**Kick-off: cat-faced litter robot for public halls**

Airports and shopping centres have asked us for a service robot that cruises their halls and stops so that people can drop litter in. It has a friendly cat's face, carries two litter bins and shows notices on the way. We sell to the halls' operators and cleaning contractors, and plan on 2,000 a year.

What they need:

- Two bins of at least 35 litres each, lined with the clear 50-litre bags that airports already use. Payload is 40 kg of litter in all.
- The lowest edge of each opening is no more than 1.0 m above the floor, for children and wheelchair users.
- One cleaner changes a bag, or takes a bin away to wash, without tools.
- Notices on a portrait picture of at least 16 inches.
- No more than 800 mm wide, 650 mm long and 1,450 mm high. It must turn round in an aisle 800 mm wide.
- No more than 65 kg empty, because two people lift it into a van.
- 1.2 m/s on the level. Fully loaded, it climbs 5-degree ramps and crosses 10 mm lift sills on a dry floor (friction 0.6).
- From full speed it stops within 0.5 m on a dry floor. It carries an emergency stop to IEC 60947-5-5, and a touch on its front at foot height also stops it.
- 11 hours on a charge, and recharged within 6 hours. A technician changes the battery on site with one hand tool.
- Half-full drink cups will end up in the bins, and floors are mopped around it. Spills must not reach the electronics.

We are a robot assembler: we buy in drives, computers and sensors, and build by hand. We have no welding shop and no alignment rig, so the parts must locate each other.

The designer's answer:

## What the brief means in newtons

I allow 57 kg empty, so 97 kg full, or 952 N.

- **Ramp:** 952 × sin 5° = 83 N, plus about 19 N of rolling drag at 2 percent, gives 102 N.
- **Sill:** a 65 mm caster meets a 10 mm edge at 46°, so it needs a push of 1.04 times its load. A driven wheel climbs the edge only if friction exceeds the tangent of its contact angle.
- **Turning:** everything must stay within 400 mm of the turning centre.

## Where two bins fit

Each bin's rim is 312 mm across. One behind the other, they need 624 mm plus a 65 mm column for the screen. That is 689 mm, over the length limit. I stand them side by side in a bay that is open to both sides, which gives 708 mm of width. Each bin's axis is 198 mm from the middle and the tyres run at 211 mm, so one full bin alone cannot tip the robot.

Bin and bag hold about 39 litres (mean radius 140 mm, height 639 mm). The mouth slopes 21.5° outward, which brings its outer edge down to about 920 mm. At 29.5° that edge would lie at 894 mm, and a bag filled level with it would hold only 34 litres.

## Keeping the tyres loaded

| Choice | Option | Result |
|---|---|---|
| Drive axle | 190 mm behind the middle | The bumper swings on a 487 mm radius and needs a 974 mm aisle: out |
| | **In the middle, casters front and rear** | The bins set the circle, 708 mm |
| Tyre | 100 mm | Needs friction 0.75 at the sill: out |
| | **165 mm** | Needs 0.54 |
| Suspension | Drive wheels sprung from the chassis | Tyre load stays near 310 N when full. The front casters then need a 334 N push and the tyres grip 186 N: out |
| | **Drive arm and rear caster arm sharing one spring** | Tyres carry about 560 N when full and grip 338 N; the front casters need 206 N |
| Motor | In-line gearmotor | Only 81 mm between arm and battery cradle; such units are commonly longer: out |
| | **Hub motor, direct drive** | Fits inside the tyre |

The shared spring works by levers. It acts 62 mm from the drive arm's pivot, whose wheel stands 65 mm away. It acts 26 mm from the caster arm's pivot, whose wheel stands 80 mm away. Tyre, rear and front casters therefore share the weight as 1 : 0.34 : 0.35 when it lies over the axle. That puts 59 percent on the tyres when full, and an estimated 56 percent when empty.

The spring has 4 mm wire and a rate of 41 N/mm. A soft helper spring keeps it seated while the wheels hang. The drive arm swings 9° each way, about 10 mm at the wheel. Polyurethane sleeves on steel pins end the travel.

## Wheel torque and axle

Two motors at 5 N m rated give 2 × 5 / 0.0825 = 121 N against the ramp's 102 N. At the sill a wheel carrying 281 N needs 281 × 0.0825 × sin 28.5° = 11 N m, against a 15 N m peak. 1.2 m/s is 139 rpm.

The 15 mm axle is hollow for the leads and clamped on 12 mm flats. The wheel load acts 49 mm from the arm, so 13.8 N m on a section modulus of 254 mm³ gives 54 MPa. Even trebled for the notch at the flats' shoulder, that is 162 MPa; quenched and tempered 42CrMo4 yields at about 750 MPa, which leaves room for shocks of four times the load.

## A frame without welding or a rig

A 5 mm steel base plate carries the suspension low down. Two 5 mm aluminium decks stand above it; the upper one in steel would add about 5 kg. Two 12 mm gussets tie base plate, deck and the 8 mm front caster bridge together, because a sill taken at speed strikes there first.

Dowels place the suspension blocks on the base plate, and the arm's milled axle seat sets the wheel's toe. Four 20 × 40 mm uprights rise from the upper deck. The front pair carries screen and head, and two rails join front to rear.

The bins stand on a 5 mm aluminium plate across the rails. A full bin of about 22.5 kg acts 118 mm outside its support: 26 N m over a 336 mm wide section is about 19 MPa, far below 5052-H32's yield of about 160 MPa.

## Litter, drinks and cleaning

Each bin sits in a 64 mm cup and hooks on a stud higher up. It lifts 64 mm and then comes out sideways by hand. The rim pushes on over the bag's cuff, and a sponge strip grips it.

Below the bins, a drip tray with a 9 mm rim drains through a spout on each side, 10 mm beyond the body. Each spout needs a catch cup, or people could slip. That need is missed so far: how much a cup must hold, how it hangs there and how it lifts off full beneath the bin must still be worked out. Collars 5 mm high surround the openings for posts and looms in the base cover.

## Seeing and stopping

The lidar looks out of a 40 mm slot, from 182 to 222 mm above the floor, where it meets luggage that a scanner in the head would miss. The slot is closed at the rear, so there is no scan behind. I have the controller bar reversing; it turns on the spot, but at no more than 30° a second, because the bins reach 354 mm from the middle and sweep past the unscanned back at 270 mm. Their edges then move at 0.19 m/s. Whether that is harmless to someone behind isn't shown; the contact force must be measured, or the back scanned too.

The soft bumper presses a contact strip after 0.2 mm. The stop button on the crown has two closed contacts, each feeding its own relay; either one cuts the drives and leaves the computers running. With the drives cut, the motor windings are shorted.

## Materials and processes at 2,000 a year

| Pieces | Material | Process and what it asks |
|---|---|---|
| Shells, skirts, liners, drip tray, rims | ABS | Injection moulding; mostly 3 mm walls, drafted |
| Head cap, base cover | PC-ABS | Injection moulding |
| Bins, cups | PP | Injection moulding |
| Light ring, ear lights, neck window | PC | Injection moulding |
| Bumper | TPE | Injection moulding |
| Display surround, depth windows | Acrylic | Laser cutting |
| Base plate | Mild steel S235 | Laser cutting, tapping, zinc |
| Decks, head cheeks, bin carrier | Aluminium 5052-H32 | Laser cutting |
| Brackets, battery cradle, crown tray | Steel DC01, 2 mm | Laser, folding, zinc; pressed-in nuts where needed |
| Uprights, rails | Aluminium 6063-T6 | Sawn extrusion, drilled in a jig |
| Blocks, axle clamps | Aluminium 6061-T6 | Sawn extrusion, drilled |
| Caster bridge, gussets, posts | Aluminium 6061-T6 | Bridge and gussets laser-cut, the gussets' seats milled; posts turned |
| Drive arms | Aluminium 6061-T6 | Cut from 20 mm plate, milled |
| Caster arms | Aluminium A356 | Investment casting, for the offset pad and rib |
| Hubs, covers, stator carriers | Aluminium A380 | Die casting; seats turned in one chucking |
| Axles, pins | 42CrMo4 | Turning |
| Tyres | Natural rubber | Vulcanised into a groove of the hub |

Bought in: motors, encoders, casters, dampers, battery, computers, lidar, cameras, an 18.5-inch screen and a 10.1-inch face.

## Cables

Motor leads leave through the axle and keep slack between it and a clip on the battery cradle. The looms cross the lidar slot together, behind the lidar, through a split rubber grommet. The head's cables start on the upper deck, above the slot, and climb behind the screen.

## Building and servicing it

Suspension and wheels go on the base plate first. Then come battery cradle and motor drivers, the deck with its front casters, the base cover, the upper frame, computers, head and screen. Shells, liners, drip tray and skirts close it, and battery and bins go in last. The battery slides out at the rear behind a door with two screws.

## Check against the brief

| Target | Verdict |
|---|---|
| 35 litres a bin, 50-litre bags | Litres met, with little to spare; filled level with the mouth's lower edge, a bag is 580 mm deep at a mean radius of 139.8 mm and holds about 35.6 litres; heaped up to the sloping mouth, about 39. With its cuff the drawn bag is about 950 mm long; the airports must be asked whether theirs reach that |
| 40 kg payload | Met on the level and the ramp; see sills |
| Opening at 1.0 m or lower | Met, about 920 mm |
| Bags and bins without tools | Met; the head overhangs the inner part of each bin, so a tightly filled bag comes out together with its bin. That is about 22.5 kg when full, and one cleaner's lift must still be assessed |
| 16-inch picture | Met, 18.5 inches |
| 800 × 650 × 1,450 mm | Met, 708 × 570 × 1,290 mm |
| Turn in 800 mm | Met, 708 mm |
| 65 kg | Met as drawn, 57 kg; that leaves 8 kg for the brakes, the pack that they need and the catch cups, whose weight must still be worked out |
| 1.2 m/s, 5° ramp | Met; 150 W at 5 N m is 286 rpm against the 139 rpm needed, and 121 N rated against 102 N |
| 10 mm sill, dry | To be tested. Friction needed is 0.54 full and an estimated 0.59 empty, so the margin is thin |
| Stop in 0.5 m | To be tested; estimated 0.35 m under power. The stop on shorted windings needs its own test |
| Emergency stop | Not met yet; the button latches and opens two contacts, but the graphite cap lacks the yellow background that it needs, so a yellow ring must be added |
| Touch on the front | Met but for the ends; the strip follows the bumper's curve to 2 mm from each end and covers 503 mm of its 516 mm width, and the rest is the skin and rib that press it; a strip 468 mm wide would leave 24 mm without feeling at each corner. The hollow is open at both ends, so that they give way too; a push test there must confirm it. Moulding tolerances could close the 0.2 mm gap and stop the robot unasked, so that gap must be worked out again |
| 11 hours | Missed once the wheels have their brakes; to be tested. The pack has 7 × 6 cells of 3.6 V and 5 Ah, 756 Wh. At the planned mean of 60 W it lasts 756 × 0.9 / 60 = 11.3 h, where 655 Wh in the same case would last just under 10 h; with everything at its highest it lasts about 7 h. Only 756 × 0.9 / 11 − 60 = 1.9 W is left to hold both brakes open, which is too little, so pack and charger must be worked out again with the brakes, and there is hardly any room for a larger case |
| Recharge in 6 hours | To be tested; 30 Ah / 5.7 A = 5.3 h, so the final taper must fit into the last 0.7 h |
| Battery with one tool | Met; a 2.5 mm hex key undoes the door's two M4 screws, and the pack plugs in blind |
| Spills | To be tested; drinks tipped over bins and crown, and a wet mop round the skirts, must leave the electronics dry |
| Parts locate each other | Met. Dowels place suspension blocks, lidar and head; decks and uprights can shift 0.3 mm at each screw, so 0.6 mm from base plate to deck, but skirts and base cover have 0.5 mm each in their own holes, 1 mm together, to make up for it. The lidar's direction must still be calibrated on a drive |

These limits aren't settled yet:

- Full, the robot must take sills at no more than about 0.6 m/s, or it could tip forward. The controller slows it to 0.5 m/s before every mapped sill; a tipping test must confirm that speed or set a lower one. An unmapped sill could still tip it: the cameras must be shown to spot one in time, or the buyer asked for a lower speed when full.
- On a wet floor it drives at no more than 0.6 m/s, a setting that the cleaners choose before they mop, and it needs a run-up at sills, though never above their speed limit. A braking test in the wet must set the lidar's stopping distance.
- Its controller starts gently, at 0.2 m/s² or less, because the front casters go light at an estimated 1.3 m/s² when full, and climbing a 5-degree ramp already uses up 0.85 of that. The other 0.45 is no surer than the estimate, so a loaded start on the ramp must confirm the limit.
- There is no holding brake: switched off on a ramp, it creeps. Each drive wheel needs a spring-applied brake of over 83 N × 0.0825 m / 2 = 3.4 N m, at a cost in weight and current. Holding on a ramp is missed until it is worked out where such a brake fits and how it grips the hub, as the motor fills the tyre and the axle stands still.

Open before release, and not yet in the model that follows: brakes, pack and charger to suit them, catch cups, the stop button's yellow ring, the bumper's new contact gap.

design.py (build123d, millimetres) builds the pieces and their assembly, and ends with product, the parts list, where each made piece names the folder of its shop programs. Its other words: bodies: what moves as one, the first standing still; joins: how the copies of a body hold; joints: a tree, each at 0 in the pose drawn; stops: copies that meet at the end of a range; loops: pins that close a linkage; followers: pushed along until they touch; rolls: how it runs on the floor; springs: their two ends; order: each copy with the way it comes from, and how far; show: about six seconds of the product at work; along: threaded on before the wire is fixed; bends: pressed aside as the other moves; carries: the load of its use; yearly: how many are made in a year; spec: the ratings, loads, sizes and flows of such a product; drives: what moves each axis; tools: tool points with their payload; harnesses: wires and cables with their ends, holds and runs, cut to length; tolerances: datums, sizes and fits that matter, by piece. Part 1 of 4:

FILE: design.py
"""Cat-faced service robot with two litter bins in its tray bay. It drives toward -y; +x is its left."""
import functools
import math
from bisect import bisect
from typing import NamedTuple

from build123d import *


SIDES = (1, -1)
WALL, FRONT_WALL, SEAM = 3, 4, 0.5

# Base: rows of height, half width and reach to the front
SKIRT = [(22, 260, 286), (45, 264, 288), (70, 266, 287.5), (90, 267, 285), (110, 269, 281), (135, 270, 280), (160, 270, 280)]
SKIRT_Z = SKIRT[0][0]
REAR_SHOULDER = [(270, 196), (246, 220)]  # radius and height; it closes the lidar slot at the back
REAR_RISE = [(20, 146), (100, 226)]  # y and z of the seam where it climbs to that shoulder
BUMPER = [(22, 268, 291.5), (34, 271, 294), (57, 274, 297), (78, 272.5, 294), (92, 270.5, 289.5)]
BUMPER_END_Y = -100
BUMPER_PEGS, PEG_HOLE_D, BARB, BARB_L = [(x, z) for x in (60, 185) for z in (36, 78)], 6, 0.6, 6
CONTACT_Z, CONTACT_STRIP = BUMPER[2][0], (BUMPER_END_Y - 2, 16, 3.5)  # y of both ends, height and depth of the contact strip behind the bumper's crown
CONTACT_ROOM, CONTACT_RIB, CONTACT_GAP = (26, 66, 88), 3, 0.2  # the bumper is a hollow skin on two lips, open at its ends up to the middle height, and a rib inside it presses the strip
CONTACT_LEAD_X, CONTACT_LEAD_D = -20, 9
COVER = [(100, 271, 282), (153, 269.5, 280), (160, 264, 273), (176, 243, 244), (182, 226, 222)]
COVER_TOP = COVER[-1][0]
COVER_EDGE = [(0, 132), (14, 131), (42, 108), (146, 108), (178, 141), (300, 146)]  # x and z of the seam above the skirt
EYE_AT, EYE_YAW, EYE_RISE, EYE_SIZE, EYE_T = (107, -241, 148), 27, 42, (73, 18), 1.5  # depth windows in the base
DOOR, DOOR_Z, DOOR_SCREW_X, DOOR_PEEP_D = (170, 122), 90, 73, 5
FRONT_TABS, REAR_TABS, TAB_W, TAB_SEAT = [(25, -267), (208, -125)], [(40, 237), (208, 113)], 22, 7

# Body
BODY_R, BODY_Z, SILL_Z, SILL_R = 268, 222, 307, 32
EDGE_Y, COLUMN_W, BAY_Y = 227, 143, 205
PILLAR_TOP, PILLAR_R, PILLAR_SCREW = 1125, 115, (90, 239, 1060)
FRONT_Y, SCREEN, SCREEN_Z = -270, (230, 410), 689
SURROUND_W, SURROUND_Z, SURROUND_T = 126, (405, 474, 931), 1.5  # half width; bottom, start of the round end, top
BROW_Z, BROW_BLEND, PANE_T = 960, 9, 2
CORNER_EYE_AT, CORNER_EYE_YAW, CORNER_EYE_D = (123, -259, 940), 40, 14
CORNER_KEY_DROP, CORNER_KEY_D = 6.4, 3  # the rib that keeps a corner camera upright
NECK_WINDOW, NECK_WINDOW_Z, NECK_WINDOW_SINK, NECK_BEVEL = (112, 25), 1034, 1.5, 1.2
NECK_FACE = Plane((0, -262.5, NECK_WINDOW_Z), x_dir=(1, 0, 0), z_dir=Vector(0, -1, 0).rotate(Axis.X, 7))
BEAM_Z, BEAM_D, BEAM_DISH = 374, 20, (34, 2.5)

# Head. Side lines are corners (y, z, radius); rows stand at a length along such a line.
NECK_Z = 930
BAY_LINE = [(-EDGE_Y, NECK_Z - 50, 0), (-EDGE_Y, 1037, 330), (-102, 1219, 130), (300, 1212, 0)]
CAP_LINE = [(-283, 1030, 0), (-133, 1244, 180), (300, 1219, 0)]
# length, half width, height, fullness, sink, dome, ear
HEAD = [(20, 139, 28, 3, 0, 0, 0), (70, 143, 29, 3, 0, 0, 0), (105, 146, 35, 3, 0, 0, 0), (160, 150, 58, 3.8, 0, 0, 0), (190, 153, 72, 7, 0, 0, 0),
        (230, 157, 84, 11, 0, 0, 0), (290, 161, 84, 12, 0, 0, 0), (350, 164, 66, 10, 0, 0, 0), (410, 165, 46, 8, 0, 0, 0), (480, 163, 42, 8, 0, 0, 0),
        (548, 158, 42, 7, 1, 0, 0), (596, 152, 42, 5.5, 8, 0, 0), (631, 148, 42, 4.2, 24, 0, 0), (661, 146, 42, 3.6, 52, 0, 0)]
CANOPY = [(50, COLUMN_W, 22, 10, 0, 0, 0), (105, 146, 31, 10, 0, 0, 0), (160, 150, 42, 10, 0, 0, 0), (230, 157, 48, 10, 0, 0, 0), (290, 161, 44, 10, 0, 0, 0),
          (350, 164, 40, 10, 0, 0, 0), (410, 165, 33, 10, 0, 0, 0), (480, 163, 28, 10, 0, 0, 0), (548, 158, 27, 7, 0.6, 0, 0), (596, 152, 30, 5.5, 5.7, 0, 0),
          (631, 148, 37, 4.2, 21, 0, 0), (661, 146, 42, 3.6, 52, 0, 0)]
CAP = [(28, 112, 9, 2.4, 12, 0, 0), (46, 117, 9, 4, 4, 0, 0), (64, 124, 9, 9, 0.4, 0, 0), (87, 138, 9, 24, 0, 0, 0), (117, 147, 9, 36, 0, 0, 0), (160, 151, 9, 40, 0, 0, 0),
       (190, 151, 11.5, 40, 0, 0, 0), (220, 151, 19.5, 32, 0, 0, 0), (245, 151, 31.5, 24, 0, 0, 0), (262, 151, 38, 22, 0, 2, 10), (280, 151, 36, 22, 0, 8, 33),
       (294, 151, 32, 22, 0, 12, 41), (312, 151, 28, 22, 0, 14, 30), (335, 151, 26, 20, 0, 15, 9), (360, 150, 25, 18, 0, 15, 0), (440, 146, 24, 12, 0, 14, 0),
       (495, 140, 22, 7, 2, 11, 0), (528, 134, 21, 5, 9, 8, 0), (556, 130, 20, 4, 26, 6, 0)]
ACROSS = (0, 0.25, 0.45, 0.58, 0.7, 0.79, 0.86, 0.91, 0.945, 0.975, 1, 1.025)
EAR_FROM, EAR_PEAK, EAR_X, EAR_LIGHT_ARC, EAR_LIGHT_W = 0.5, 0.9, 135, [(-124, 1253), (-106, 1273), (-84, 1274)], 7
BAND_Y, LEDGE_W = -65, 137  # the white band is parted behind the ears
FACE_LEAN, FACE_GLASS, FACE_GLASS_T, FACE_PANEL = 35, (282, 188), 1.1, (226, 143, 6)
FACE = Plane((0, -201, 1162), x_dir=(1, 0, 0), z_dir=Vector(0, -1, 0).rotate(Axis.X, -FACE_LEAN))
CAP_PULL = 30
STOP_Y, MARKER_Y = 62, -12
STOP_DISH, MARKER_DISH = (STOP_Y, 1251, 44), (MARKER_Y, 1257, 70)  # y, height and diameter of the floor
DISH_SLOPE, STOP_HOLE_D, MARKER_HOLE_D, MARKER_D = 35, 33, 27, 23
MARKER_RIM = (1266, 98, 28)  # height, diameter and outer slope of the rim round the marker camera's dish
BUTTON_D, BUTTON_H = 29, 20.6  # head, and height above its panel, of a 16 mm emergency stop to IEC 60947-5-5
MIC_ARRAY, MIC_R, MIC_HOLE_D, SEAL_T, SEAL_GRIP = (70, 34, 7), 26, 2, 3, 1.1
BUTTON_Z = STOP_DISH[1] - WALL - SEAL_T + 1  # the top of the button's bracket, which presses 1 mm into the seal under the cap
BUTTON_SCREWS = [(side * 36, STOP_Y) for side in SIDES]
CAP_TONGUES, TONGUE = [(136.6, -146, 1203), (132.8, -30, 1232), (131.4, 50, 1228)], (14, 1.6)  # their tips; they set front shell and head band to the cap
EAR_FOIL, EAR_FOIL_AT, FOIL_T = (40, 40), (108, -92), 0.3

# Bins
BIN_X, BIN_Z, BIN_R, BIN_DRAFT, CUP_H = 198, 320, 145, 0.55, 64
BIN_SLOPE, RIM_Z, RIM_R, RIM_H, RIM_W, RIM_WALL, CUP_WALL = 21.5, 982, 156, 66, 19, 2.7, 3.2
BAG_T, BAG_CUFF = 0.2, 172
CUFF_GAP, BIN_FOOT, RIM_FLARE = 0.1, CUP_WALL + 1.6, 0.012
RIM_SEAL_DROP, RIM_SEAL = 8, (12, 2.5)  # a sponge strip in the gap of 1.8 between rim and bin; it pinches film of any thickness
STUD, STUD_HEAD, KEYHOLE = (8, WALL + 0.6), (17, 2), (9, 21)  # each bin hooks on a stud of the stay, and lifts off by hand

# Chassis
PLATE_T, BRIDGE_T, SHEET_T, BEND_R, BEND_K = 5, 8, 2, 2, 0.38
BASE_Z, CASTER_H, DECK_Z, UPPER_Z = 26, 86, 150, 232
BASE_TOP, DECK_TOP, UPPER_TOP = (z + PLATE_T for z in (BASE_Z, DECK_Z, UPPER_Z))
BRIDGE_TOP = CASTER_H + BRIDGE_T
BASE_EDGE = [(12, -282, 40), (44, -278, 8), (44, -132, 30), (222, -132, 8), (240, -80, 6), (184, -80, 6), (184, 80, 6), (238, 80, 6), (222, 120, 8), (190, 120, 8), (166, 91, 10), (61, 91, 40), (61, 244, 6)]
BRIDGE_EDGE, SKIRT_BACKING = [(186, -300), (186, -184, 10), (172, -135, 6)], 1.2  # a knock closes this gap, and the skirt bears on the bridge
DECK_EDGE = [(62, -72, 12), (62, -218, 5), (176, -186, 12), (176, 130, 30), (70, 225, 30)]
UPPER_R = 262
POST_D, POST_THREAD = 16, 14
LOWER_POSTS, CASTER_POSTS, UPPER_POSTS = [(92, 76)], [(78, -150)], [(150, -92), (160, 20), (110, 115)]
GUSSET_X, GUSSET_T = 162, 12  # an upright plate on each side ties caster bridge, base plate and deck together
GUSSET_EDGE = [(-122, 70, 10), (-131, 55, 10), (-131, BASE_TOP), (-38, BASE_TOP), (-38, DECK_Z), (-186, DECK_Z), (-186, 140, 10), (-204, 120, 10), (-204, BRIDGE_TOP),
               (-138, BRIDGE_TOP), (-135, BRIDGE_TOP + 3, 4), (-122, BRIDGE_TOP + 3, 8)]
GUSSET_WINDOW = [(-104, 56, 12), (-56, 56, 12), (-56, 125, 12), (-104, 125, 12)]
GUSSET_SCREWS = {z: [(GUSSET_X, y) for y in row] for z, row in ((BASE_TOP, (-120, -84, -48)), (BRIDGE_TOP, (-194, -171, -148)), (DECK_Z, (-176, -120, -48)))}
COVER_SCREWS = [(118, -150), (60, 165)]
LOOM_Y, LOOM_SLOT, COLLAR_H = -98, (104, 26), 5  # where the looms cross the lidar slot
GUARD_Y, GUARD, GUARD_SCREW = -130.5, (88, 18, 49), (14, 10)  # splash guards behind the front casters: width, foot and wall

# Suspension and wheels, as y and z: two arms on one block, with one stiff spring between them; their levers put 56 to 59 percent of the weight on the tyres at any load.
TRACK_X, TYRE_D, TYRE_W = 211, 165, 46
AXLE_Z = TYRE_D / 2
ARM_X, ARM_W = 152, 20
DRIVE_PIVOT, DRIVE_STOP, DRIVE_SWING = (65, 56), (47, 74), 9
CASTER_PIVOT, CASTER_STOP, CASTER_SWING = (98, 86), (100, 63), 8
PIVOT_D, BUSH_D, BUSH_L, BUSH_FLANGE, EYE_PIN_D, STOP_D = 10, 12, 8, (18, 1), 6, 10
FRONT_EYE, DAMPER_L, DAMPER_SLOPE, EYE_W, EYE_NECK, COLLAR = (30, 127), 106, 12, 8, 16, (30, 3)
DAMPER_BODY, DAMPER_ROD = (15, 55), (6, 55)  # diameter, and length from the eye's neck
REAR_EYE = (FRONT_EYE[0] + DAMPER_L * math.cos(math.radians(DAMPER_SLOPE)), FRONT_EYE[1] - DAMPER_L * math.sin(math.radians(DAMPER_SLOPE)))
FORK_W, FORK_DEPTH, FORK_D = EYE_W + 0.5, {FRONT_EYE: 13, REAR_EYE: 9}, 80
SPRING_D, SPRING_WIRE, SPRING_COILS, SPRING_FREE, SPRING_L = 30, 4, 3.5, 45.2, 42  # 41 N/mm
HELPER_D, HELPER_WIRE, HELPER_COILS, HELPER_FREE = 21.2, 1.4, 4, 42  # in series with it; it keeps both seated while the wheels hang
COLLAR_GUIDE = 15
DIVIDER_T, DIVIDER_SPIGOT = 3, 5  # the divider between them; under the robot's weight its sleeve bears on the rod's seat
DIVIDER_TRAVEL = [-14.5, 2.6]  # from both arms on their stops to where the two springs balance
SPRING_SEAT = EYE_NECK + COLLAR[1]
HELPER_SEAT = SPRING_SEAT + SPRING_L + DIVIDER_T
HELPER_L = DAMPER_L - SPRING_SEAT - HELPER_SEAT
BLOCK_Y, BLOCK_H, BLOCK_MITRE, BLOCK_FOOT, BLOCK_FLOOR, CHEEK_T = (36, 90), 66, 32, (64, 12), 8, 7
BLOCK_GAP = ARM_W + 2 * BUSH_FLANGE[1] + 0.6
BLOCK_W = BLOCK_GAP + 2 * CHEEK_T
BLOCK_SCREWS, BLOCK_DOWEL = [(25, 45), (25, 81)], (25, 63)
AXLE_D, AXLE_FLATS, AXLE_BORE = 15, 12, 7.5
CLAMP_L, CLAMP_H, CLAMP_SCREW_Y, CLAMP_GAP = 39, 22, 13.5, 1  # its M6 screws are tightened to 9 N m
HUB_D, HUB_BORE, HUB_Z, HUB_FLOOR, HUB_BOSS_D, HUB_RIBS, HUB_SCREWS = 134, 122, (-19, 20), 17, 41, 30, 6
TYRE_KEY_Z, TYRE_KEY_DEPTH = (-6, 6), 1.5  # the groove in the rim that the tyre is vulcanised into
AXLE_COLLAR, ENCODER_RING, ENCODER_Z, ENCODER_GAP = (20, 2), (47, 40), (-12, -8), 0.7
STATOR_WEB_Z, ENCODER_HEAD, ENCODER_POCKET = (-4, 1), (16, 11, 2.6), 1
ENCODER_AT = (0, -sum(ENCODER_RING) / 4)
BEARING, BEARING_Z = (15, 32, 9), (-19, 8)  # 6002
STATOR_D, STATOR_BORE, STACK_Z, SLOTS, POLES = 109, 64, (-13, 11), 27, 30
SPIDER_BORE, SPIDER_HUB_D, SPIDER_HUB_Z = 18, 28, (BEARING_Z[0] + BEARING[2] + AXLE_COLLAR[1], 6.5)  # the stator carrier's hub
LEAD_WAY_W, LEAD_WAY_Z, LEAD_R = 8, -1, 28  # width and floor of its channel for the leads, and where they leave the stator
FRONT_CASTER, REAR_CASTER = (105, -192), (117, 158)
BUFFER_AT, BUFFER_D, BUFFER_H = (110, REAR_CASTER[1]), 30, 45
CASTER_D, CASTER_W, TRAIL, CASTER_PLATE, CASTER_HOLES = 65, 22, 20, (66, 44, 3), [(26, 15), (26, -15)]
BATTERY, BATTERY_Y, CRADLE_H, CRADLE_END = (116, 290, 115), -50, 76, 226
CRADLE_FRONT, BATTERY_PAD, BATTERY_PAD_Z = BATTERY_Y - 4, (70, 18, 6), 94  # the door presses the pack 2 mm into this pad
GLIDE, GLIDE_AT = (16, 240, 2), (36, 80)  # strips under the deck that keep the pack down

# Frame of the body
PROFILE, PORT, WEB_Y = (20, 40), 8, 5
UPRIGHT_X, UPRIGHT_Y, UPRIGHT_TOP = 70, BAY_Y + WALL + PROFILE[1] / 2, 955
FRAME_Y = UPRIGHT_Y + PROFILE[1] / 2
FLOOR_TOP, FLOOR_Y, FLOOR_RIM = SILL_Z + SEAM + WALL, BAY_Y - 1, 9  # the bay floor is a drip tray that slides out sideways over the sill
FLOOR_PAD = (324, 20, BIN_Z - PLATE_T - FLOOR_TOP)  # a dam over each rail, round the screws; the bin carrier bears only here
SPOUT_W, SPOUT_REACH, EAVE_Z, EAVE_REACH = 192, 10, FLOOR_TOP + FLOOR_RIM + SEAM, 9
RAIL_Z = FLOOR_TOP - WALL - PROFILE[1] / 2
RAIL_SCREWS_Y, CUP_SCREW_R = (-150, 150), 80
LINER_SCREWS_Z, CARRIER_SCREWS_Z, CHEEK_SCREWS_Z, CHEEK_DOWELS_Z = (380, 620, 840), (448, 690, 915), (872, 932), (856, 946)
CHEEK_BACK = (-212, 985), (-82, 1204)  # the sloping rear edge, as y and z
BRACE_FROM, BRACE_L, BRACE_FLANGE, BRACE_TAPS = 64, 162, 15, [(-71, 8), (0, 8), (71, 8)]  # the web that joins both cheeks along that edge
STAY_Z, STAY_HOLE, BIN_GRIP = LINER_SCREWS_Z[-1], 10, STUD[1] + STUD_HEAD[1]
CARRIER_W, CARRIER_Z = 110, (420, 926)
FRONT_BOSSES = [(96, CARRIER_SCREWS_Z[0]), (96, CARRIER_SCREWS_Z[-1])]
REAR_BOSSES = [(34, z) for z in CARRIER_SCREWS_Z]
TUB_TABS = [(226, 92)]
SHELL_SLOT = (8.5, 4.2)  # the tub tabs set the shells' height; every screw above them sits in an upright slot
TRAY_X, TRAY_Y, TRAY_TOP, TRAY_SCREWS_Y, TRAY_SCREW_DROP = UPRIGHT_X + PROFILE[0] / 2, (-88, 96), 1228, (-60, 60), 13
TAB_L, TAB_HOLE = 20, (45, 11)
CANOPY_SCREWS = [(56, -30), (56, 80)]
RING_R, RING_WALL, RING_SCREW_R, RING_ARCS = (251.5, 263), 2.5, 243, 3
LIDAR_Y, LIDAR_SCREW = -170, 22
SPEAKER_AT, SPEAKER = (90, -54), (70, 60, 44)
CHARGE_AT, SWITCH_AT, PANEL_HOLE_D, PANEL_Y = (-19, 276), (19, 276), 16, 263

# Electronics: size, centre, and the height of the face that carries the spacers
BOARD_T, SPACER_H, BOARD_INSET = 1.6, 6, 4.5
POWER_BOARD, POWER_AT = (116, 110), (0, -192, BRIDGE_TOP)
DRIVER_BOARD, DRIVER_AT = (72, 100), (104, -78, BASE_TOP)
CONTROL_BOARD, CONTROL_AT = (96, 80), (0, 10, UPPER_TOP)
HEAD_BOARD, HEAD_BOARD_AT, HEAD_SPACER_H, HEAD_BOARD_HOLES = (250, 36), (0, -68, TRAY_TOP), 12, [(62, -11), (62, 11)]
COMPUTER, COMPUTER_AT, COMPUTER_SCREWS = (104, 130, 34), (150, 25), [(58, -45), (58, 45)]
DEPTH_CAMERA, CAMERA_GAP, CAMERA_SCREW_X, CAMERA_PLUG = (80, 20, 18), 4.5, 16, (18, 11, 3)
CAMERA_BRACKET_W, CAMERA_FOOT_L, CAMERA_FOOT_HOLE = 44, 24, (12, -16)
NECK_CAMERA_AT, NECK_CAMERA_DIP = (0, -239.5, 1059), 44  # close behind its window, it sees the floor from 0.3 m ahead of the bumper
NECK_WING, NECK_WING_DROP, NECK_BRACKET_TAPS = (40, 17), 26, [(12, 10), (-12, 10)]
NECK_SEAT, NECK_BAR, CHIN_HOLE, CHIN_TAB = (48, 11), (-18, -4), (62, 10), (20, 19)
MARKER_PEG_Y, MARKER_PEG_D = -17, 3
SOCKET, SOCKET_Z, SOCKET_SCREW_X, SOCKET_NOSE, SOCKET_FLANGE = (36, 32, 14), 66, 26, 20, 3.5
MOUNT_D, MOUNT_LIP, SOCKET_FLOAT, SOCKET_RESERVE = 7, (11, 1.5), 1.5, 3  # the socket floats on two grommets, and its nose never bottoms in the pack
SOCKET_GRIP = SOCKET_FLANGE + 2 * MOUNT_LIP[1]
PANEL, PANEL_SOCKET = (240, 428), (-21, 570)
PANEL_SCREWS = [(x, SCREEN_Z + z) for x in (37.5, -37.5) for z in (37.5, -37.5)]  # VESA 75
PROJECTOR_SCREWS = [(9, 20), (-9, 20)]
USB_HUB, USB_HUB_AT, HUB_PORTS, MIC_PORT_X = (60, 36, 12), (-10, 790), (-22, -8, 8, 22), 24
STRIP_R, STRIP_W, GROMMET_T = sum(RING_R) / 2, 5, 4
LOOM_LANES = {"right camera": (-42, 4), "system": (-24, 6), "panel": (-6, 4), "left camera": (42, 4)}  # x and diameter
CLIP_D, CLIP_H = 4, 6
CLIP_Z = {"foot": 450, "low": 595, "mid": 740, "high": 885}
COLUMN_LANES = {"touch": (-86, ["foot", "low", "mid"]), "face": (-51, CLIP_Z), "display": (-37, ["foot"]), "crown": (-10, ["high"]), "hub": (23, ["foot", "low"]), "head": (37, CLIP_Z), "neck": (51, CLIP_Z)}  # x and clips
DECK_CLIPS = {"right camera": (105, -122, 90), "lidar": (105, -141, 90), "hub": (105, -160, 90), "neck": (105, -179, 90), "display": (-105, -160, 90), "face": (-105, -179, 90),
              "touch": (-140, -190, 45), "head": (28, -130, 0), "projector": (11, -130, 0), "panel": (-10, 100, 0), "ring": (10, 130, 0)}  # x, y and turn
BRIDGE_CLIP, PANEL_PLUG_AT = (65, -162), (-10, 160, UPPER_TOP + 9)
NECK_CLIP, MOTOR_CLIP = (-179, 1095), (8, 68)  # y and z
PORT_Z, PORT_X = 16, (-38, -19, 0, 19, 38)
POWER_PORT_Y, LAN_PORT_Y = -22, 40
MOUTHS = {"USB-A": (13, 5.5, 12), "USB-C": (9, 3.2, 6.5), "RJ45": (12, 7, 12), "pluggable 3.81 4": (16, 8, 6), "pluggable 3.81 2": (8.6, 8, 6), "DF13 2x15": (20.6, 4.6, 2.8), "JST PH 2": (6, 4.7, 4.5),
          "JST GH 4": (6.4, 4.4, 3)}  # sockets of those standards: width, height, depth

# Fits and small features
LEAD_IN, PIN_PLAY, END_PLAY, SPIGOT_PLAY = 0.5, 0.04, 0.2, 0.06
BEARING_SEAT = BEARING[1] - 0.02  # N7 for a 6002
END_WALL, PORT_THREAD, RAIL_L = 5, 18, 2 * UPRIGHT_Y - PROFILE[1]
SEAT_W, CLAMP_SEAT_W = AXLE_D + 0.01, AXLE_D + 0.4  # the arm's milled seat sets the wheel's toe; the clamp only presses
PAD_T, PAD_THREAD, SLEEVE_L = 15, 8, ARM_W + 2 * BUSH_FLANGE[1]
ARM_RIB, ARM_RIB_ROOT = [CASTER_PIVOT, (105, 51), (176, CASTER_H)], 1  # a rib runs from the caster arm's heel to its pad, outboard of the caster's plate
DOWEL_D, DOWEL_L, CHEEK_DOWEL_L = 5, 12, 26  # ISO 2338 m6, pressed into reamed holes of the plates
DOWEL_SLIP = 5.1  # the reamed hole that slips over it
CLINCH = {3: (4.2, 6.3, 1.5), 4: (5.4, 7.9, 2)}  # self-clinching nuts: hole, body and height
M3_NUT_HOLE, M4_NUT_HOLE = CLINCH[3][0], CLINCH[4][0]
PIN_HEAD, PIN_TAIL = 2, 2.5
PIVOT_PIN, DAMPER_PIN = (PIVOT_D, BLOCK_W + 0.5, 8, 1.05), (EYE_PIN_D, ARM_W + 0.5, 5, 0.75)  # diameter, grip, groove's diameter and width
STOP_PIN = (EYE_PIN_D, PIVOT_PIN[1], *DAMPER_PIN[2:])
COVER_T, SPIGOT_H, HUB_THREAD, TREAD_NOTCHES = 4, 2.5, 8, 36
FLATS = (ARM_X - ARM_W / 2 - TRACK_X - END_PLAY, ARM_X + ARM_W / 2 - TRACK_X + END_PLAY)  # a shoulder at each end keeps the axle in arm and clamp
AXLE_END = ARM_X - ARM_W / 2 - TRACK_X - 4
STATOR_SEAT = SPIDER_BORE + 0.035  # s6
STATOR_FLAT, LEAD_SLOT, LEAD_SLOT_W = 8, (-4, 6), 6


# ---------------------------------------------------------------- shared sketches and bodies
def across_y(y):
    """The plane at y with x to the right and z up; its normal points to the front."""
    return Plane.XZ.offset(-y)


def level(z):
    return Plane.XY.offset(z)


def facing(at, yaw, rise=0, side=1):
    """A plane at a point that looks forward, turned outward by yaw and upward by rise."""
    turned = lambda v: Vector(v).rotate(Axis.Z, side * yaw)
    return Plane((side * at[0], at[1], at[2]), x_dir=turned((1, 0, 0)), z_dir=turned(Vector(0, -1, 0).rotate(Axis.X, -rise)))


def both(points):
    """Points and their mirror images in x."""
    return [(side * p[0], *p[1:]) for p in points for side in SIDES]


def outline(corners):
    """A polygon through corners (u, v) or (u, v, radius)."""
    with BuildSketch() as sketch:
        with BuildLine():
            Polyline([c[:2] for c in corners], close=True)
        make_face()
        for u, v, radius in (c for c in corners if len(c) == 3 and c[2]):
            fillet(sketch.vertices().sort_by_distance((u, v, 0))[0], radius)
    return sketch.sketch


def prism(shape, plane, depth, taper=0):
    with BuildPart() as body:
        extrude(plane * shape, depth, dir=plane.z_dir, taper=taper)
    return body.part


def slab(x=(-500, 500), y=(-500, 500), z=(-100, 1500)):
    return Solid.make_box(x[1] - x[0], y[1] - y[0], z[1] - z[0], Plane((x[0], y[0], z[0])))


def rod(plane, d, length, end_d=None):
    """A cylinder or cone from a plane's origin along its normal."""
    return Solid.make_cone(d / 2, end_d / 2, length, plane) if end_d else Solid.make_cylinder(d / 2, length, plane)


def toward(at, way):
    return Plane(at, z_dir=way)


def slot(length, width):
    with BuildSketch() as sketch:
        SlotOverall(length, width)
    return sketch.sketch


def panel(width, height, radius, at=(0, 0)):
    with BuildSketch() as sketch:
        with Locations(at):
            RectangleRounded(width, height, radius)
    return sketch.sketch


def squircle(width, height, fullness=3.6):
    turns = [k * math.pi / 20 for k in range(40)]
    reach = [(abs(math.cos(t)) ** fullness + abs(math.sin(t)) ** fullness) ** (-1 / fullness) for t in turns]
    return Face(Wire(Edge.make_spline([Vector(r * width / 2 * math.cos(t), r * height / 2 * math.sin(t)) for r, t in zip(reach, turns)], periodic=True)))


def between_rows(rows, s):
    """The row at s, on curves that pass through the given rows and never overshoot them."""
    rates = [[(v - u) / (b[0] - a[0]) for u, v in zip(a, b)] for a, b in zip(rows, rows[1:])]
    slopes = [rates[0], *([2 * p * q / (p + q) if p * q > 0 else 0 for p, q in zip(a, b)] for a, b in zip(rates, rates[1:])), rates[-1]]
    k = min(max(bisect([r[0] for r in rows], s) - 1, 0), len(rows) - 2)
    h = rows[k + 1][0] - rows[k][0]
    t = (s - rows[k][0]) / h
    return [(1 + 2 * t) * (1 - t) ** 2 * a + t * (1 - t) ** 2 * h * p + t * t * (3 - 2 * t) * b + t * t * (t - 1) * h * q for a, b, p, q in zip(rows[k], rows[k + 1], slopes[k], slopes[k + 1])][1:]


def skin_height(rows, s, x):
    half, height, fullness, sink, dome, ear = between_rows(rows, s)
    f = abs(x) / half
    return (height - dome * f * f + ear * (max(f - EAR_FROM, 0) / (EAR_PEAK - EAR_FROM)) ** 1.5) * (1 - f ** fullness) - sink


def skin(line, rows, inset=0, side=1, step=12):
    """A body lofted through arched sections that stand square on a side line, outside it (1) or inside it (-1)."""
    with BuildLine(Plane.YZ) as path:
        FilletPolyline([c[:2] for c in line], radius=[c[2] for c in line[1:-1]])
    spine, count, sections = path.wire(), round((rows[-1][0] - rows[0][0]) / step), []
    shares = [-f for f in ACROSS[:0:-1]] + list(ACROSS)
    for s in (rows[0][0] + k * (rows[-1][0] - rows[0][0]) / count for k in range(count + 1)):
        foot, out = spine.position_at(s / spine.length), Vector(side, 0, 0).cross(spine.tangent_at(s / spine.length))
        points = []
        for x in (f * between_rows(rows, s)[0] for f in shares):
            dx = (skin_height(rows, s, x + 0.5) - skin_height(rows, s, x - 0.5))
            ds = (skin_height(rows, s + 4, x) - skin_height(rows, s - 4, x)) / 8
            depth = inset * math.sqrt(1 + dx * dx + ds * ds) / (1 + dx * dx)
            points.append(foot + Vector(x + dx * depth, 0, 0) + out * (skin_height(rows, s, x) - depth))
        sections.append(Wire([Edge.make_spline(points, parameters=shares), Edge.make_line(points[-1], points[0])]))
    return Solid.make_loft(sections)


def under(line, inset=0):
    """All that lies behind and below a side line."""
    with BuildSketch() as side:
        add(outline([(line[0][0], 0), *line, (line[-1][0], 0)]))
        if inset:
            offset(amount=-inset, kind=Kind.INTERSECTION)
    return prism(side.sketch, Plane.YZ.offset(-400), 800)


def bay(grow=0):
    """The tray bay, open to both sides."""
    with BuildSketch() as side:
        add(outline([(-EDGE_Y, SILL_Z, SILL_R), *BAY_LINE[1:], (BAY_LINE[-1][0], SILL_Z)]))
        if grow:
            offset(amount=grow, kind=Kind.INTERSECTION)
    return prism(side.sketch, Plane.YZ.offset(-400), 800)


def drum(rows, inset=0, ruled=False):
    """A body lofted through level ellipses."""
    with BuildPart() as body:
        for z, half, reach in rows:
            with BuildSketch(level(z)):
                Ellipse(reach - inset, half - inset, rotation=90)
        loft(ruled=ruled)
    return body.part


# ---------------------------------------------------------------- outer bodies
def shield(half, bottom, waist, top, radius):
    """The outline of the display: round top corners and an elliptical lower end."""
    with BuildSketch() as sketch:
        with Locations((0, waist)):
            Ellipse(half, waist - bottom)
            Rectangle(2 * half, top - waist, align=(Align.CENTER, Align.MIN))
        fillet(sketch.vertices().group_by(Axis.Y)[-1], radius)
    return sketch.sketch


@functools.cache
def head_body(inset=0):
    return skin(BAY_LINE, HEAD, inset, step=15) & under(CAP_LINE, inset)


@functools.cache
def front_body(inset=0):
    """Tub, display housing and head as one body."""
    bottom, waist, _ = SURROUND_Z
    with BuildPart() as body:
        with BuildSketch(across_y(FRONT_Y)):
            add(shield(SURROUND_W + 5 - inset, bottom - 5 + 1.3 * inset, waist, BROW_Z - 1.7 * inset, 16 - inset))
        with BuildSketch(across_y(FRONT_Y + 50)):
            add(shield(COLUMN_W + 3.5 - inset, bottom - 55 + 1.3 * inset, waist - 10, BROW_Z + 55 - 1.7 * inset, 40 - inset))
        loft(ruled=True)
        split(bisect_by=across_y(FRONT_Y + inset), keep=Keep.BOTTOM)
        for side in SIDES:
            corner = facing(CORNER_EYE_AT, CORNER_EYE_YAW, 0, side).offset(-inset)
            loft([corner * panel(70, 60 + inset, 6, (0, 17)), corner.offset(14) * panel(70, 100 + inset, 6, (0, 17))], mode=Mode.SUBTRACT)
        add(rod(level(BODY_Z - inset), 2 * (BODY_R - inset), waist + 20 - BODY_Z))
        add(head_body(inset))
    return body.part


@functools.cache
def cap_body(inset=0):
    return skin(CAP_LINE, CAP, inset, step=9)


@functools.cache
def canopy_body(inset=0):
    return skin(BAY_LINE, CANOPY, inset, side=-1, step=15)


def above_skirt(lift=0):
    """All that lies above the seam between front skirt and base cover."""
    edge = [(x, z + lift, 14) for x, z in COVER_EDGE[1:-1]]
    x, z = COVER_EDGE[-1]
    return prism(outline([(-x, 300), (-x, z + lift), *[(-u, v, r) for u, v, r in edge[::-1]], *edge, (x, z + lift), (x, 300)]), across_y(400), 800)


@functools.cache
def cover_body(inset=0):
    rows = [(z - inset * drop, half - inset * shrink, reach - inset * shrink) for (z, half, reach), drop, shrink in zip(COVER, (1, 0.35, 0.75, 0.95, 1), (1, 1, 0.65, 0.4, 0.15))]
    with BuildPart() as body:
        add(drum(rows, ruled=True))
        for side in SIDES:
            split(bisect_by=facing(EYE_AT, EYE_YAW, EYE_RISE, side).offset(-inset), keep=Keep.BOTTOM)
    return body.part


def behind_rise(lift=0):
    """All that lies behind the seam between rear skirt and base cover."""
    (y0, z0), (y1, z1) = REAR_RISE
    return prism(outline([(0, 0), (400, 0), (400, z1 + lift), (y1, z1 + lift), (y0, z0 + lift, 40), (0, z0 + lift)]), Plane.YZ.offset(-400), 800)


def rear_skirt_body(inset=0):
    (r0, z0), (r1, z1) = REAR_SHOULDER
    flank = [(half - inset, z - inset * (z == SKIRT_Z)) for z, half, _ in SKIRT[:-1:2]] + [(r0 - inset, z0 - 0.4 * inset)]
    with BuildPart() as body:
        with BuildSketch(Plane.YZ.rotated((0, 0, 180))):
            with BuildLine():
                Spline(flank, tangents=[(0.12, 1), (0, 1)])
                Polyline(flank[-1], (r1 - 2.4 * inset, z1 + inset), (0, z1 + inset), (0, flank[0][1]), flank[0])
            make_face()
        revolve(axis=Axis.Z)
    return body.part


def pillar_outline(inset=0, bottom=SILL_Z):
    half, top = COLUMN_W - inset, PILLAR_TOP - inset
    return outline([(-half, bottom), (half, bottom), (half, top, PILLAR_R - inset), (-half, top, PILLAR_R - inset)])


def pillar_body(inset=0):
    with BuildPart() as body:
        loft([across_y(BAY_Y + inset) * pillar_outline(5 + inset, BODY_Z), across_y(BODY_R + 10 + inset) * pillar_outline(inset, BODY_Z)], ruled=True)
        fillet(body.faces().sort_by(Axis.Y)[0].edges().filter_by(lambda e: e.center().Z > SILL_Z), 14 - inset)
    return body.part


def mouth(drop=0):
    """The sloping plane of a bin's mouth, in the bin's own frame."""
    return Plane((0, 0, RIM_Z - BIN_Z - drop), x_dir=(0, 1, 0), z_dir=Vector(0, 0, 1).rotate(Axis.Y, BIN_SLOPE))


def bin_radius(z, inset=0):
    return BIN_R - inset + z * math.tan(math.radians(BIN_DRAFT))


def bin_cone(inset, start, end=800):
    return rod(level(start), 2 * bin_radius(start, inset), end - start, 2 * bin_radius(end, inset))


def stay_seat():
    """Where the stay meets a bin, in the bin's own frame; it looks into the bin."""
    return toward((-bin_radius(STAY_Z - BIN_Z), 0, STAY_Z - BIN_Z), Vector(1, 0, 0).rotate(Axis.Y, -BIN_DRAFT))


def below(shape, plane):
    return shape.split(plane, Keep.BOTTOM)


# ---------------------------------------------------------------- folded sheet
def pierced(shape, *holes):
    """A sketch less round holes, given as (diameter, centres)."""
    with BuildSketch() as sketch:
        add(shape)
        for d, centres in holes:
            with Locations(centres):
                Circle(d / 2, mode=Mode.SUBTRACT)
    return sketch.sketch


def slotted(shape, centres):
    """A sketch less upright slots for the shells' screws."""
    with BuildSketch() as sketch:
        add(shape)
        with Locations(centres):
            SlotOverall(*SHELL_SLOT, rotation=90, mode=Mode.SUBTRACT)
    return sketch.sketch


def symmetric(half):
    """An outline from its half on +x."""
    return outline(half + [(-c[0], *c[1:]) for c in half[::-1]])


def leaf(width, length, radius=4):
    return symmetric([(width / 2, 0), (width / 2, length, radius)])


class Leaf(NamedTuple):
    """A flat face of a folded piece. A flange starts at `at` on its parent, runs toward `heading` (0 is +y) and folds up by `angle`."""
    shape: Sketch
    taps: tuple = ()
    flanges: tuple = ()
    at: tuple = (0, 0)
    heading: float = 0
    width: float = 0
    angle: float = 0
    dowels: tuple = ()

    def root(self):
        return Pos(*self.at) * Rot(0, 0, self.heading)

    def hinge(self):
        return SHEET_T + BEND_R if self.angle > 0 else -BEND_R

    def place(self):
        return self.root() * Pos(0, 0, self.hinge()) * Rot(self.angle, 0, 0) * Pos(0, 0, -self.hinge())


def folded(face, place=Location()):
    with BuildPart() as sheet:
        add(prism(pierced(face.shape, *face.taps), Plane(place), SHEET_T))
        for flange in face.flanges:
            root = Plane(place * flange.root())
            section = Face.make_rect(flange.width, SHEET_T, Plane(root.from_local_coords((0, 0, SHEET_T / 2)), root.x_dir, root.y_dir))
            revolve(section, Axis(root.from_local_coords((0, 0, flange.hinge())), root.x_dir * math.copysign(1, flange.angle)), abs(flange.angle))
            add(folded(flange, place * flange.place()))
    return sheet.part


@functools.cache
def crown_tray_sheet():
    half, (front, rear) = TRAY_X - SHEET_T - BEND_R, TRAY_Y
    drop, length = TRAY_SCREW_DROP - SHEET_T - BEND_R, 2 * TRAY_SCREWS_Y[1] + 30
    tab = pierced(leaf(120, TAB_L), (4, both([TAB_HOLE])))
    top = pierced(symmetric([(half, front, 4), (half, rear, 4)]) - Pos(0, HEAD_BOARD_AT[1]) * slot(50, 26), (PANEL_HOLE_D + 0.3, [(0, MARKER_Y)]), (24, [(0, STOP_Y)]), (12, [(MIC_PORT_X, MARKER_Y)]),
                  (MARKER_PEG_D + 0.2, [(0, MARKER_Y + MARKER_PEG_Y)]))
    return Leaf(pierced(top, (M4_NUT_HOLE, both(CANOPY_SCREWS) + BUTTON_SCREWS), (M3_NUT_HOLE, [(x, HEAD_BOARD_AT[1] + y) for x, y in both(HEAD_BOARD_HOLES)])), (), (
        Leaf(leaf(120, 18, 0), (), (Leaf(tab, at=(0, 18), width=120, angle=-90),), (0, front), 180, 120, 90 - CAP_PULL),
        Leaf(tab, at=(0, rear), width=120, angle=CAP_PULL),
        *(Leaf(pierced(leaf(length, drop + 7), (M4_NUT_HOLE, [(y, drop) for y in TRAY_SCREWS_Y])), at=(side * half, 0), heading=-90 * side, width=length, angle=-90) for side in SIDES)))


def cap_seats():
    """Where the cap's bosses stand on the crown tray's two tabs."""
    riser, rear = crown_tray_sheet().flanges[:2]
    return [Plane(Pos(0, 0, TRAY_TOP - SHEET_T) * tab * Pos(x, y, SHEET_T)) for tab in (riser.place() * riser.flanges[0].place(), rear.place()) for x, y in both([TAB_HOLE])]


# ---------------------------------------------------------------- mouldings
def boss(plane, length, body):
    """A drafted screw boss from a plane into a shell's wall, cored down to that wall for a 3.5 tapping screw."""
    return (rod(plane, 7, length + 8, 7.2 + length * 0.025) & body) - rod(plane, 2.8, length, 2.8 - length * 0.02)


def well(plane, length, inset=0):
    """The outside of a sunk screw seat that stands on a plane; with inset, its hollow."""
    return rod(plane.offset(inset), 15 - 2 * inset, length, 15 - 2 * inset + length * 0.06)


def tabs(points, z, reach=80):
    """Forked, drafted tabs that run from each screw along y out to the wall; those at the sides reach it along x too."""
    with BuildPart() as forks:
        for x, y in points:
            way, web = math.copysign(1, y), reach / 2 * (abs(x) > abs(y))
            tip = Plane((x + math.copysign(web / 2, x), y - way * 5, z + WALL / 2), (1, 0, 0), (0, way, 0))
            add(prism(Face.make_rect(TAB_W + web, WALL - 0.22), tip, reach, taper=-0.55))
            add(prism(Pos(x, y - way * 6) * Rot(0, 0, 90) * slot(18, 5), level(z - 1), 5), mode=Mode.SUBTRACT)
    return forks.part


def neck_opening(gap=0):
    return prism(Pos(0, NECK_WINDOW_Z) * slot(NECK_WINDOW[0] - 2 * gap, NECK_WINDOW[1] - 2 * gap), across_y(-EDGE_Y), 80)


def neck_bevel():
    """The bevel round the neck window."""
    with BuildPart() as bevel:
        for depth in (NECK_BEVEL + 1, -3):
            with BuildSketch(NECK_FACE.offset(-depth)):
                SlotOverall(*(size + 2 * (NECK_BEVEL - depth) for size in NECK_WINDOW))
        loft(ruled=True)
    return bevel.part


def beam_dish():
    d, depth = BEAM_DISH
    return rod(toward((0, depth - BODY_R, BEAM_Z), (0, -1, 0)), BEAM_D + 1, 2 * depth, 2 * d - BEAM_D)


def corner_holes():
    """Each corner camera's keyway and hole, as plane and diameter."""
    eyes = [facing(CORNER_EYE_AT, CORNER_EYE_YAW, 0, side) for side in SIDES]
    return [(Plane(eye.location * Pos(0, -drop)), d) for eye in eyes for drop, d in ((CORNER_KEY_DROP, CORNER_KEY_D), (0, CORNER_EYE_D))]


def make_front_shell(drilled=True):
    with BuildPart() as shell:
        add(front_body())
        fillet(shell.edges().sort_by_distance((0, FRONT_Y + 13, BROW_Z + 15))[0], BROW_BLEND)
        add(front_body(FRONT_WALL), mode=Mode.SUBTRACT)
        add(bay(), mode=Mode.SUBTRACT)
        add(slab(y=(-SEAM / 2, 400), z=(0, 400)), mode=Mode.SUBTRACT)
        add(slab(y=(BAND_Y, 400), z=(NECK_Z, 1400)), mode=Mode.SUBTRACT)
        add(prism(outline([(-LEDGE_W + 6, 1078, 55), (LEDGE_W - 6, 1078, 55), (LEDGE_W + 6, 1300), (-LEDGE_W - 6, 1300)]), across_y(0), 300), mode=Mode.SUBTRACT)
        add(prism(panel(SCREEN[0] + 2, SCREEN[1] + 2, 2, (0, SCREEN_Z)), across_y(-EDGE_Y), 80), mode=Mode.SUBTRACT)
        add(neck_opening() + neck_bevel(), mode=Mode.SUBTRACT)
        add(rod(toward((0, -EDGE_Y, BEAM_Z), (0, -1, 0)), BEAM_D, 80) + beam_dish(), mode=Mode.SUBTRACT)
        if drilled:
            add([rod(plane.offset(-8), d, 12) for plane, d in corner_holes()], mode=Mode.SUBTRACT)
        add([boss(toward((x, -FRAME_Y - SHEET_T, z), (0, -1, 0)), -FRONT_Y - FRONT_WALL - FRAME_Y - SHEET_T, slab(y=(FRONT_Y + WALL / 2, 0))) for x, z in both(FRONT_BOSSES)])
        add([boss(seat, 14, head_body(WALL)) for seat in chin_seats()])
        add(tabs([(x, -y) for x, y in both(TUB_TABS)], UPPER_TOP) & rod(level(0), 2 * BODY_R - WALL, SILL_Z))
    return shell.part


def rear_panel(inset=0):
    """The sunk flat that carries the charge socket and the power switch."""
    seat = toward((0, PANEL_Y - inset, CHARGE_AT[1]), (0, 1, 0))
    return prism(slot(66 + 2 * inset, 28 + 2 * inset), Plane(seat.origin, (1, 0, 0), seat.z_dir), 12, taper=-8)


def pillar_seats(way):
    return [toward(at, (0, way, 0)) for at in both([PILLAR_SCREW])]


def make_rear_shell():
    half = [(300, BODY_Z), (300, SILL_Z), (COLUMN_W, SILL_Z, 24), (COLUMN_W, PILLAR_TOP, PILLAR_R)]
    with BuildPart() as shell:
        with BuildSketch(level(BODY_Z)):
            Circle(BODY_R)
            Circle(BODY_R - WALL, mode=Mode.SUBTRACT)
        extrude(amount=PILLAR_TOP)
        add(prism(outline(half + [(-c[0], *c[1:]) for c in half[::-1]]), across_y(400), 400 - 2 * SEAM), mode=Mode.INTERSECT)
        middle = rod(level(0), 2 * BODY_R - WALL, PILLAR_TOP)
        add([boss(toward((x, FRAME_Y + SHEET_T, z), (0, 1, 0)), 12.5, middle) for x, z in both(REAR_BOSSES)])
        add([boss(seat, 9.5, middle) for seat in pillar_seats(1)])
        add(tabs(both(TUB_TABS), UPPER_TOP) & middle)
        add(rear_panel(WALL) & middle)
        add(rear_panel(), mode=Mode.SUBTRACT)
        add([rod(toward((x, FRAME_Y, z), (0, 1, 0)), PANEL_HOLE_D + 0.3, 30) for x, z in (CHARGE_AT, SWITCH_AT)], mode=Mode.SUBTRACT)
    return shell.part


def liner_holes(way):
    return [rod(toward((x, way * (BAY_Y - 5), z), (0, way, 0)), 5, 15) for x, z in both([(UPRIGHT_X, z) for z in LINER_SCREWS_Z])]


def column_body(inset=0):
    """The bay side of the front column."""
    y, half = -BAY_Y - inset, COLUMN_W - inset
    plan = outline([(-half - 1, -EDGE_Y - 5), (half + 1, -EDGE_Y - 5), (half - 4.5, y, 24 - inset), (-half + 4.5, y, 24 - inset)])
    return prism(plan, level(FLOOR_TOP - 20 * inset), NECK_Z - FLOOR_TOP - SEAM + 40 * inset)


def eave(way):
    """The ledge at a liner's foot that sheds drips into the bay floor."""
    tip, root = way * (BAY_Y - EAVE_REACH), way * (EDGE_Y + 4)
    section = outline([(root, FLOOR_TOP), (tip, FLOOR_TOP), (tip, EAVE_Z + WALL - 0.3, 1), (root, EAVE_Z + WALL + 0.4)])
    return prism(section, Plane.YZ.offset(-200), 400) & rod(level(0), 2 * (BODY_R - FRONT_WALL - SEAM), 400)


def liner_foot(way):
    return toward((0, way * EDGE_Y, EAVE_Z), Vector(UP).rotate(Axis.X, -way))

def make_column_liner():
    with BuildPart() as liner:
        add([column_body(), eave(-1)])
        split(bisect_by=liner_foot(-1))
        add(column_body(WALL), mode=Mode.SUBTRACT)
        split(bisect_by=across_y(-EDGE_Y + 0.3), keep=Keep.BOTTOM)
        add(slab(z=(0, SILL_Z + SILL_R)) - rod(level(0), 2 * (BODY_R - FRONT_WALL - SEAM), 400), mode=Mode.SUBTRACT)
        add(liner_holes(-1), mode=Mode.SUBTRACT)
    return liner.part


def make_pillar_liner():
    with BuildPart() as liner:
        add([pillar_body(), eave(1)])
        split(bisect_by=liner_foot(1))
        add(pillar_body(WALL), mode=Mode.SUBTRACT)
        add(rod(level(FLOOR_TOP), 2 * (BODY_R - WALL - SEAM), PILLAR_TOP), mode=Mode.INTERSECT)
        add([well(seat, seat.origin.Y - BAY_Y - 1) for seat in pillar_seats(-1)])
        add([well(seat, 45, 2.5) for seat in pillar_seats(-1)], mode=Mode.SUBTRACT)
        add(liner_holes(1) + [prism(slot(*SHELL_SLOT), Plane(seat.origin, UP, seat.z_dir), 5) for seat in pillar_seats(-1)], mode=Mode.SUBTRACT)
    return liner.part


def make_head_band():
    with BuildPart() as band:
        add(head_body())
        add(head_body(WALL), mode=Mode.SUBTRACT)
        add(bay(), mode=Mode.SUBTRACT)
        split(bisect_by=across_y(BAND_Y + 0.3), keep=Keep.BOTTOM)
        add(prism(outline([(-LEDGE_W, -200), (LEDGE_W, -200), (LEDGE_W - 6, 150, 60), (-LEDGE_W + 6, 150, 60)]), level(1100), 200), mode=Mode.SUBTRACT)
    return band.part


def canopy_seats():
    return [toward((x, y, TRAY_TOP - SHEET_T), (0, 0, -1)) for x, y in both(CANOPY_SCREWS)]


def make_canopy_liner():
    with BuildPart() as liner:
        add(canopy_body())
        add(canopy_body(WALL).cut(*[well(seat, 60) for seat in canopy_seats()]), mode=Mode.SUBTRACT)
        add(bay(-0.15), mode=Mode.INTERSECT)
        add([well(seat, 20) for seat in canopy_seats()])
        add([well(seat, 60, 2.5) for seat in canopy_seats()], mode=Mode.SUBTRACT)
        add([rod(seat, 5, 5) for seat in canopy_seats()], mode=Mode.SUBTRACT)
    return liner.part


def ear_opening(side, gap=0):
    with BuildPart() as opening:
        with BuildSketch(Plane.YZ.offset(side * EAR_X)):
            SlotArc(Edge.make_three_point_arc(*EAR_LIGHT_ARC), EAR_LIGHT_W - 2 * gap)
        extrude(amount=60, dir=(side, 0, 0), taper=-1)
    return opening.part


def marker_mound(inset=0):
    (top, d, slope), high = MARKER_RIM, 14
    return rod(toward((0, MARKER_Y, top - inset), DOWN), d, high, d + 2 * high / math.tan(math.radians(slope)))


@functools.cache
def cap_skin():
    return cap_body() - cap_body(WALL) - under(CAP_LINE, -0.1)


def crown_dishes(inset=0):
    """The round hollows in which stop button and marker camera stand."""
    flare = 2 / math.tan(math.radians(DISH_SLOPE))
    return [rod(toward((0, y, z - inset), UP), d + 0.6 * inset, 18 + inset, d + 0.6 * inset + flare * (18 + inset)) for y, z, d in (STOP_DISH, MARKER_DISH)]


def mic_ports():
    return [tuple(Vector(MIC_R, 0).rotate(Axis.Z, turn))[:2] for turn in range(0, 360, 60)]


def make_head_cap():
    pull = Vector(0, 0, 1).rotate(Axis.X, CAP_PULL)
    with BuildPart() as cap:
        add(cap_skin())
        loft([FACE.offset(-FACE_GLASS_T) * squircle(FACE_GLASS[0] + 1, FACE_GLASS[1] + 1), FACE.offset(2) * squircle(FACE_GLASS[0] + 3, FACE_GLASS[1] + 5)], mode=Mode.SUBTRACT)
        extrude((FACE * panel(FACE_PANEL[0] + 2, FACE_PANEL[1] + 4, 3, (0, 1))).moved(Pos(pull * 3)), 10, dir=-pull, mode=Mode.SUBTRACT)
        add([ear_opening(side) for side in SIDES], mode=Mode.SUBTRACT)
        add(marker_mound() - cap_body(WALL / 2))
        add(marker_mound(WALL), mode=Mode.SUBTRACT)
        add([dish & (cap_body(WALL / 2) + marker_mound(WALL / 2)) for dish in crown_dishes(WALL)])
        add(crown_dishes(), mode=Mode.SUBTRACT)
        holes = [((0, y, z - WALL / 2), d) for (y, z, _), d in ((STOP_DISH, STOP_HOLE_D), (MARKER_DISH, MARKER_HOLE_D))]
        holes += [((x, MARKER_Y + y, MARKER_DISH[1] - WALL), MIC_HOLE_D) for x, y in mic_ports()]
        add([Solid.extrude(Face(Wire.make_circle(d / 2, Plane(Vector(at) - pull * 5))), pull * 10) for at, d in holes], mode=Mode.SUBTRACT)
        add([cap_boss(seat) for seat in cap_seats()])
        outer_skin = cap_body() - cap_body(WALL / 2)
        for tip in both(CAP_TONGUES):
            tongue = prism(slot(*TONGUE), Plane(tip, pull.cross(Vector(1, 0, 0)), pull), 45, taper=-0.6)
            add((tongue - outer_skin).solids().sort_by_distance(tip)[0])
    return cap.part


def cap_boss(seat):
    reach = max((point - seat.origin).dot(seat.z_dir) for point, _ in cap_body().find_intersection_points(Axis(seat.origin, seat.z_dir)))
    root = Plane(seat.origin + seat.z_dir * reach, z_dir=cap_body().faces().sort_by(SortBy.AREA)[-1].normal_at(seat.origin + seat.z_dir * reach))
    return boss(seat, reach - 4, rod(root.offset(-60 - WALL * 0.6), 150, 60))


def make_ear_light(side=1):
    with BuildPart() as light:
        add(cap_skin() & ear_opening(1, 0.1))
        if side < 0:
            mirror(about=Plane.YZ, mode=Mode.REPLACE)
    return light.part


@functools.cache
def make_ear_foil(side=1):
    """The touch electrode, as it sticks inside an ear."""
    ceiling = lambda x, y: max((point for point, _ in cap_body(WALL).find_intersection_points(Axis((x, y, 0), UP))), key=lambda point: point.Z)
    xs, ys = ([middle + size * k / 8 for k in range(-4, 5)] for middle, size in zip(EAR_FOIL_AT, EAR_FOIL))
    return Solid.extrude(Face.make_surface_from_array_of_points([[ceiling(side * x, y) for y in ys] for x in xs]), (0, 0, -FOIL_T))


def make_neck_window():
    with BuildPart() as window:
        add(neck_opening(0.1) & head_body(NECK_WINDOW_SINK))
        add(head_body(FRONT_WALL), mode=Mode.SUBTRACT)
    return window.part


def bumper_pegs(d):
    return [rod(toward((x, -100, z), (0, -1, 0)), d, 200) for x, z in both(BUMPER_PEGS)]


def make_front_skirt():
    with BuildPart() as skirt:
        add(drum(SKIRT))
        add(drum(SKIRT, WALL), mode=Mode.SUBTRACT)
        split(bisect_by=across_y(-SEAM / 2))
        add(above_skirt(), mode=Mode.SUBTRACT)
        add(tabs(both(FRONT_TABS), BASE_Z - WALL) & drum(SKIRT, WALL / 2))
        add(bumper_pegs(PEG_HOLE_D), mode=Mode.SUBTRACT)
        add(rod(toward((CONTACT_LEAD_X, -100, CONTACT_Z), (0, -1, 0)), CONTACT_LEAD_D, 200), mode=Mode.SUBTRACT)
    return skirt.part


def bumper_barbs():
    """Cones that pull through the skirt's holes and spring out behind its wall; their stems slide inward at a touch."""
    inside = drum(SKIRT, WALL + 0.1)
    for x, z in both(BUMPER_PEGS):
        rim = Axis((x + math.copysign(PEG_HOLE_D / 2 + BARB, x), 0, z), (0, 1, 0))
        y = min(point.Y for point, _ in inside.find_intersection_points(rim))
        shoulder = toward((x, y, z), (0, 1, 0))
        yield rod(shoulder, PEG_HOLE_D + 2 * BARB, BARB_L, PEG_HOLE_D - 2) + (rod(shoulder.offset(-30), PEG_HOLE_D - 0.1, 30) & drum(BUMPER, WALL / 2))


def contact_room():
    rib = slab(z=(CONTACT_Z - CONTACT_RIB / 2, CONTACT_Z + CONTACT_RIB / 2)) - drum(SKIRT, -CONTACT_STRIP[2] - CONTACT_GAP)
    (low, middle, high), end, lip = CONTACT_ROOM, BUMPER_END_Y + 1, BUMPER_END_Y - WALL
    side = outline([(-400, low), (end, low), (end, middle), (lip, middle), (lip, high, 22 - WALL), (-400, high)])
    return (prism(side, Plane.YZ.offset(-400), 800) & drum(BUMPER, WALL)) - rib


def make_bumper():
    with BuildPart() as bumper:
        add(drum(BUMPER))
        add(drum(SKIRT, -0.1), mode=Mode.SUBTRACT)
        add(prism(outline([(-400, 0), (BUMPER_END_Y, 0), (BUMPER_END_Y, BUMPER[-1][0] - 1, 22), (-400, BUMPER[-1][0] - 1)]), Plane.YZ.offset(-400), 800), mode=Mode.INTERSECT)
        add(contact_room(), mode=Mode.SUBTRACT)
        add(list(bumper_barbs()))
    return bumper.part


def make_contact_strip():
    end, high, thick = CONTACT_STRIP
    with BuildPart() as strip:
        add(drum(SKIRT, -thick))
        add(slab(y=(-400, end), z=(CONTACT_Z - high / 2, CONTACT_Z + high / 2)), mode=Mode.INTERSECT)
        add(drum(SKIRT), mode=Mode.SUBTRACT)
    return strip.part


def door_opening(gap=0):
    return prism(panel(DOOR[0] - 2 * gap, DOOR[1] - 2 * gap, 10 - gap, (0, DOOR_Z)), across_y(400), 300)


def make_rear_skirt():
    with BuildPart() as skirt:
        add(rear_skirt_body())
        add(rear_skirt_body(WALL), mode=Mode.SUBTRACT)
        split(bisect_by=across_y(SEAM / 2), keep=Keep.BOTTOM)
        add(behind_rise(), mode=Mode.INTERSECT)
        add(door_opening(), mode=Mode.SUBTRACT)
        add(tabs(both(REAR_TABS), BASE_Z - WALL) & rear_skirt_body(WALL / 2))
    return skirt.part


def door_seats():
    return [toward((side * DOOR_SCREW_X, CRADLE_END + BEND_R + SHEET_T, DOOR_Z), (0, 1, 0)) for side in SIDES]


def make_battery_door():
    with BuildPart() as door:
        add(door_opening(SEAM) & rear_skirt_body())
        add(rear_skirt_body(WALL), mode=Mode.SUBTRACT)
        ribs = [prism(slot(80, 1.4), Plane((side * 40, BATTERY_Y + BATTERY[1], DOOR_Z), (0, 0, 1), (0, 1, 0)), 40, taper=-0.6) for side in SIDES]
        add([shape & rear_skirt_body(WALL / 2) for shape in ribs + [well(seat, 45) for seat in door_seats()]])
        add([well(seat, 45, 2.5) for seat in door_seats()], mode=Mode.SUBTRACT)
        add([rod(seat, 5, 5) for seat in door_seats()], mode=Mode.SUBTRACT)
        add([prism(Pos(0, DOOR_Z + rise) * slot(56, 4), across_y(400), 200) for rise in (-30, -20, 20, 30)], mode=Mode.SUBTRACT)
        add(rod(toward((0, 400, DOOR_Z), FORE), DOOR_PEEP_D, 200), mode=Mode.SUBTRACT)
    return door.part


def cover_seats():
    return [toward((x, y, DECK_TOP), (0, 0, 1)) for x, y in both(COVER_SCREWS)]
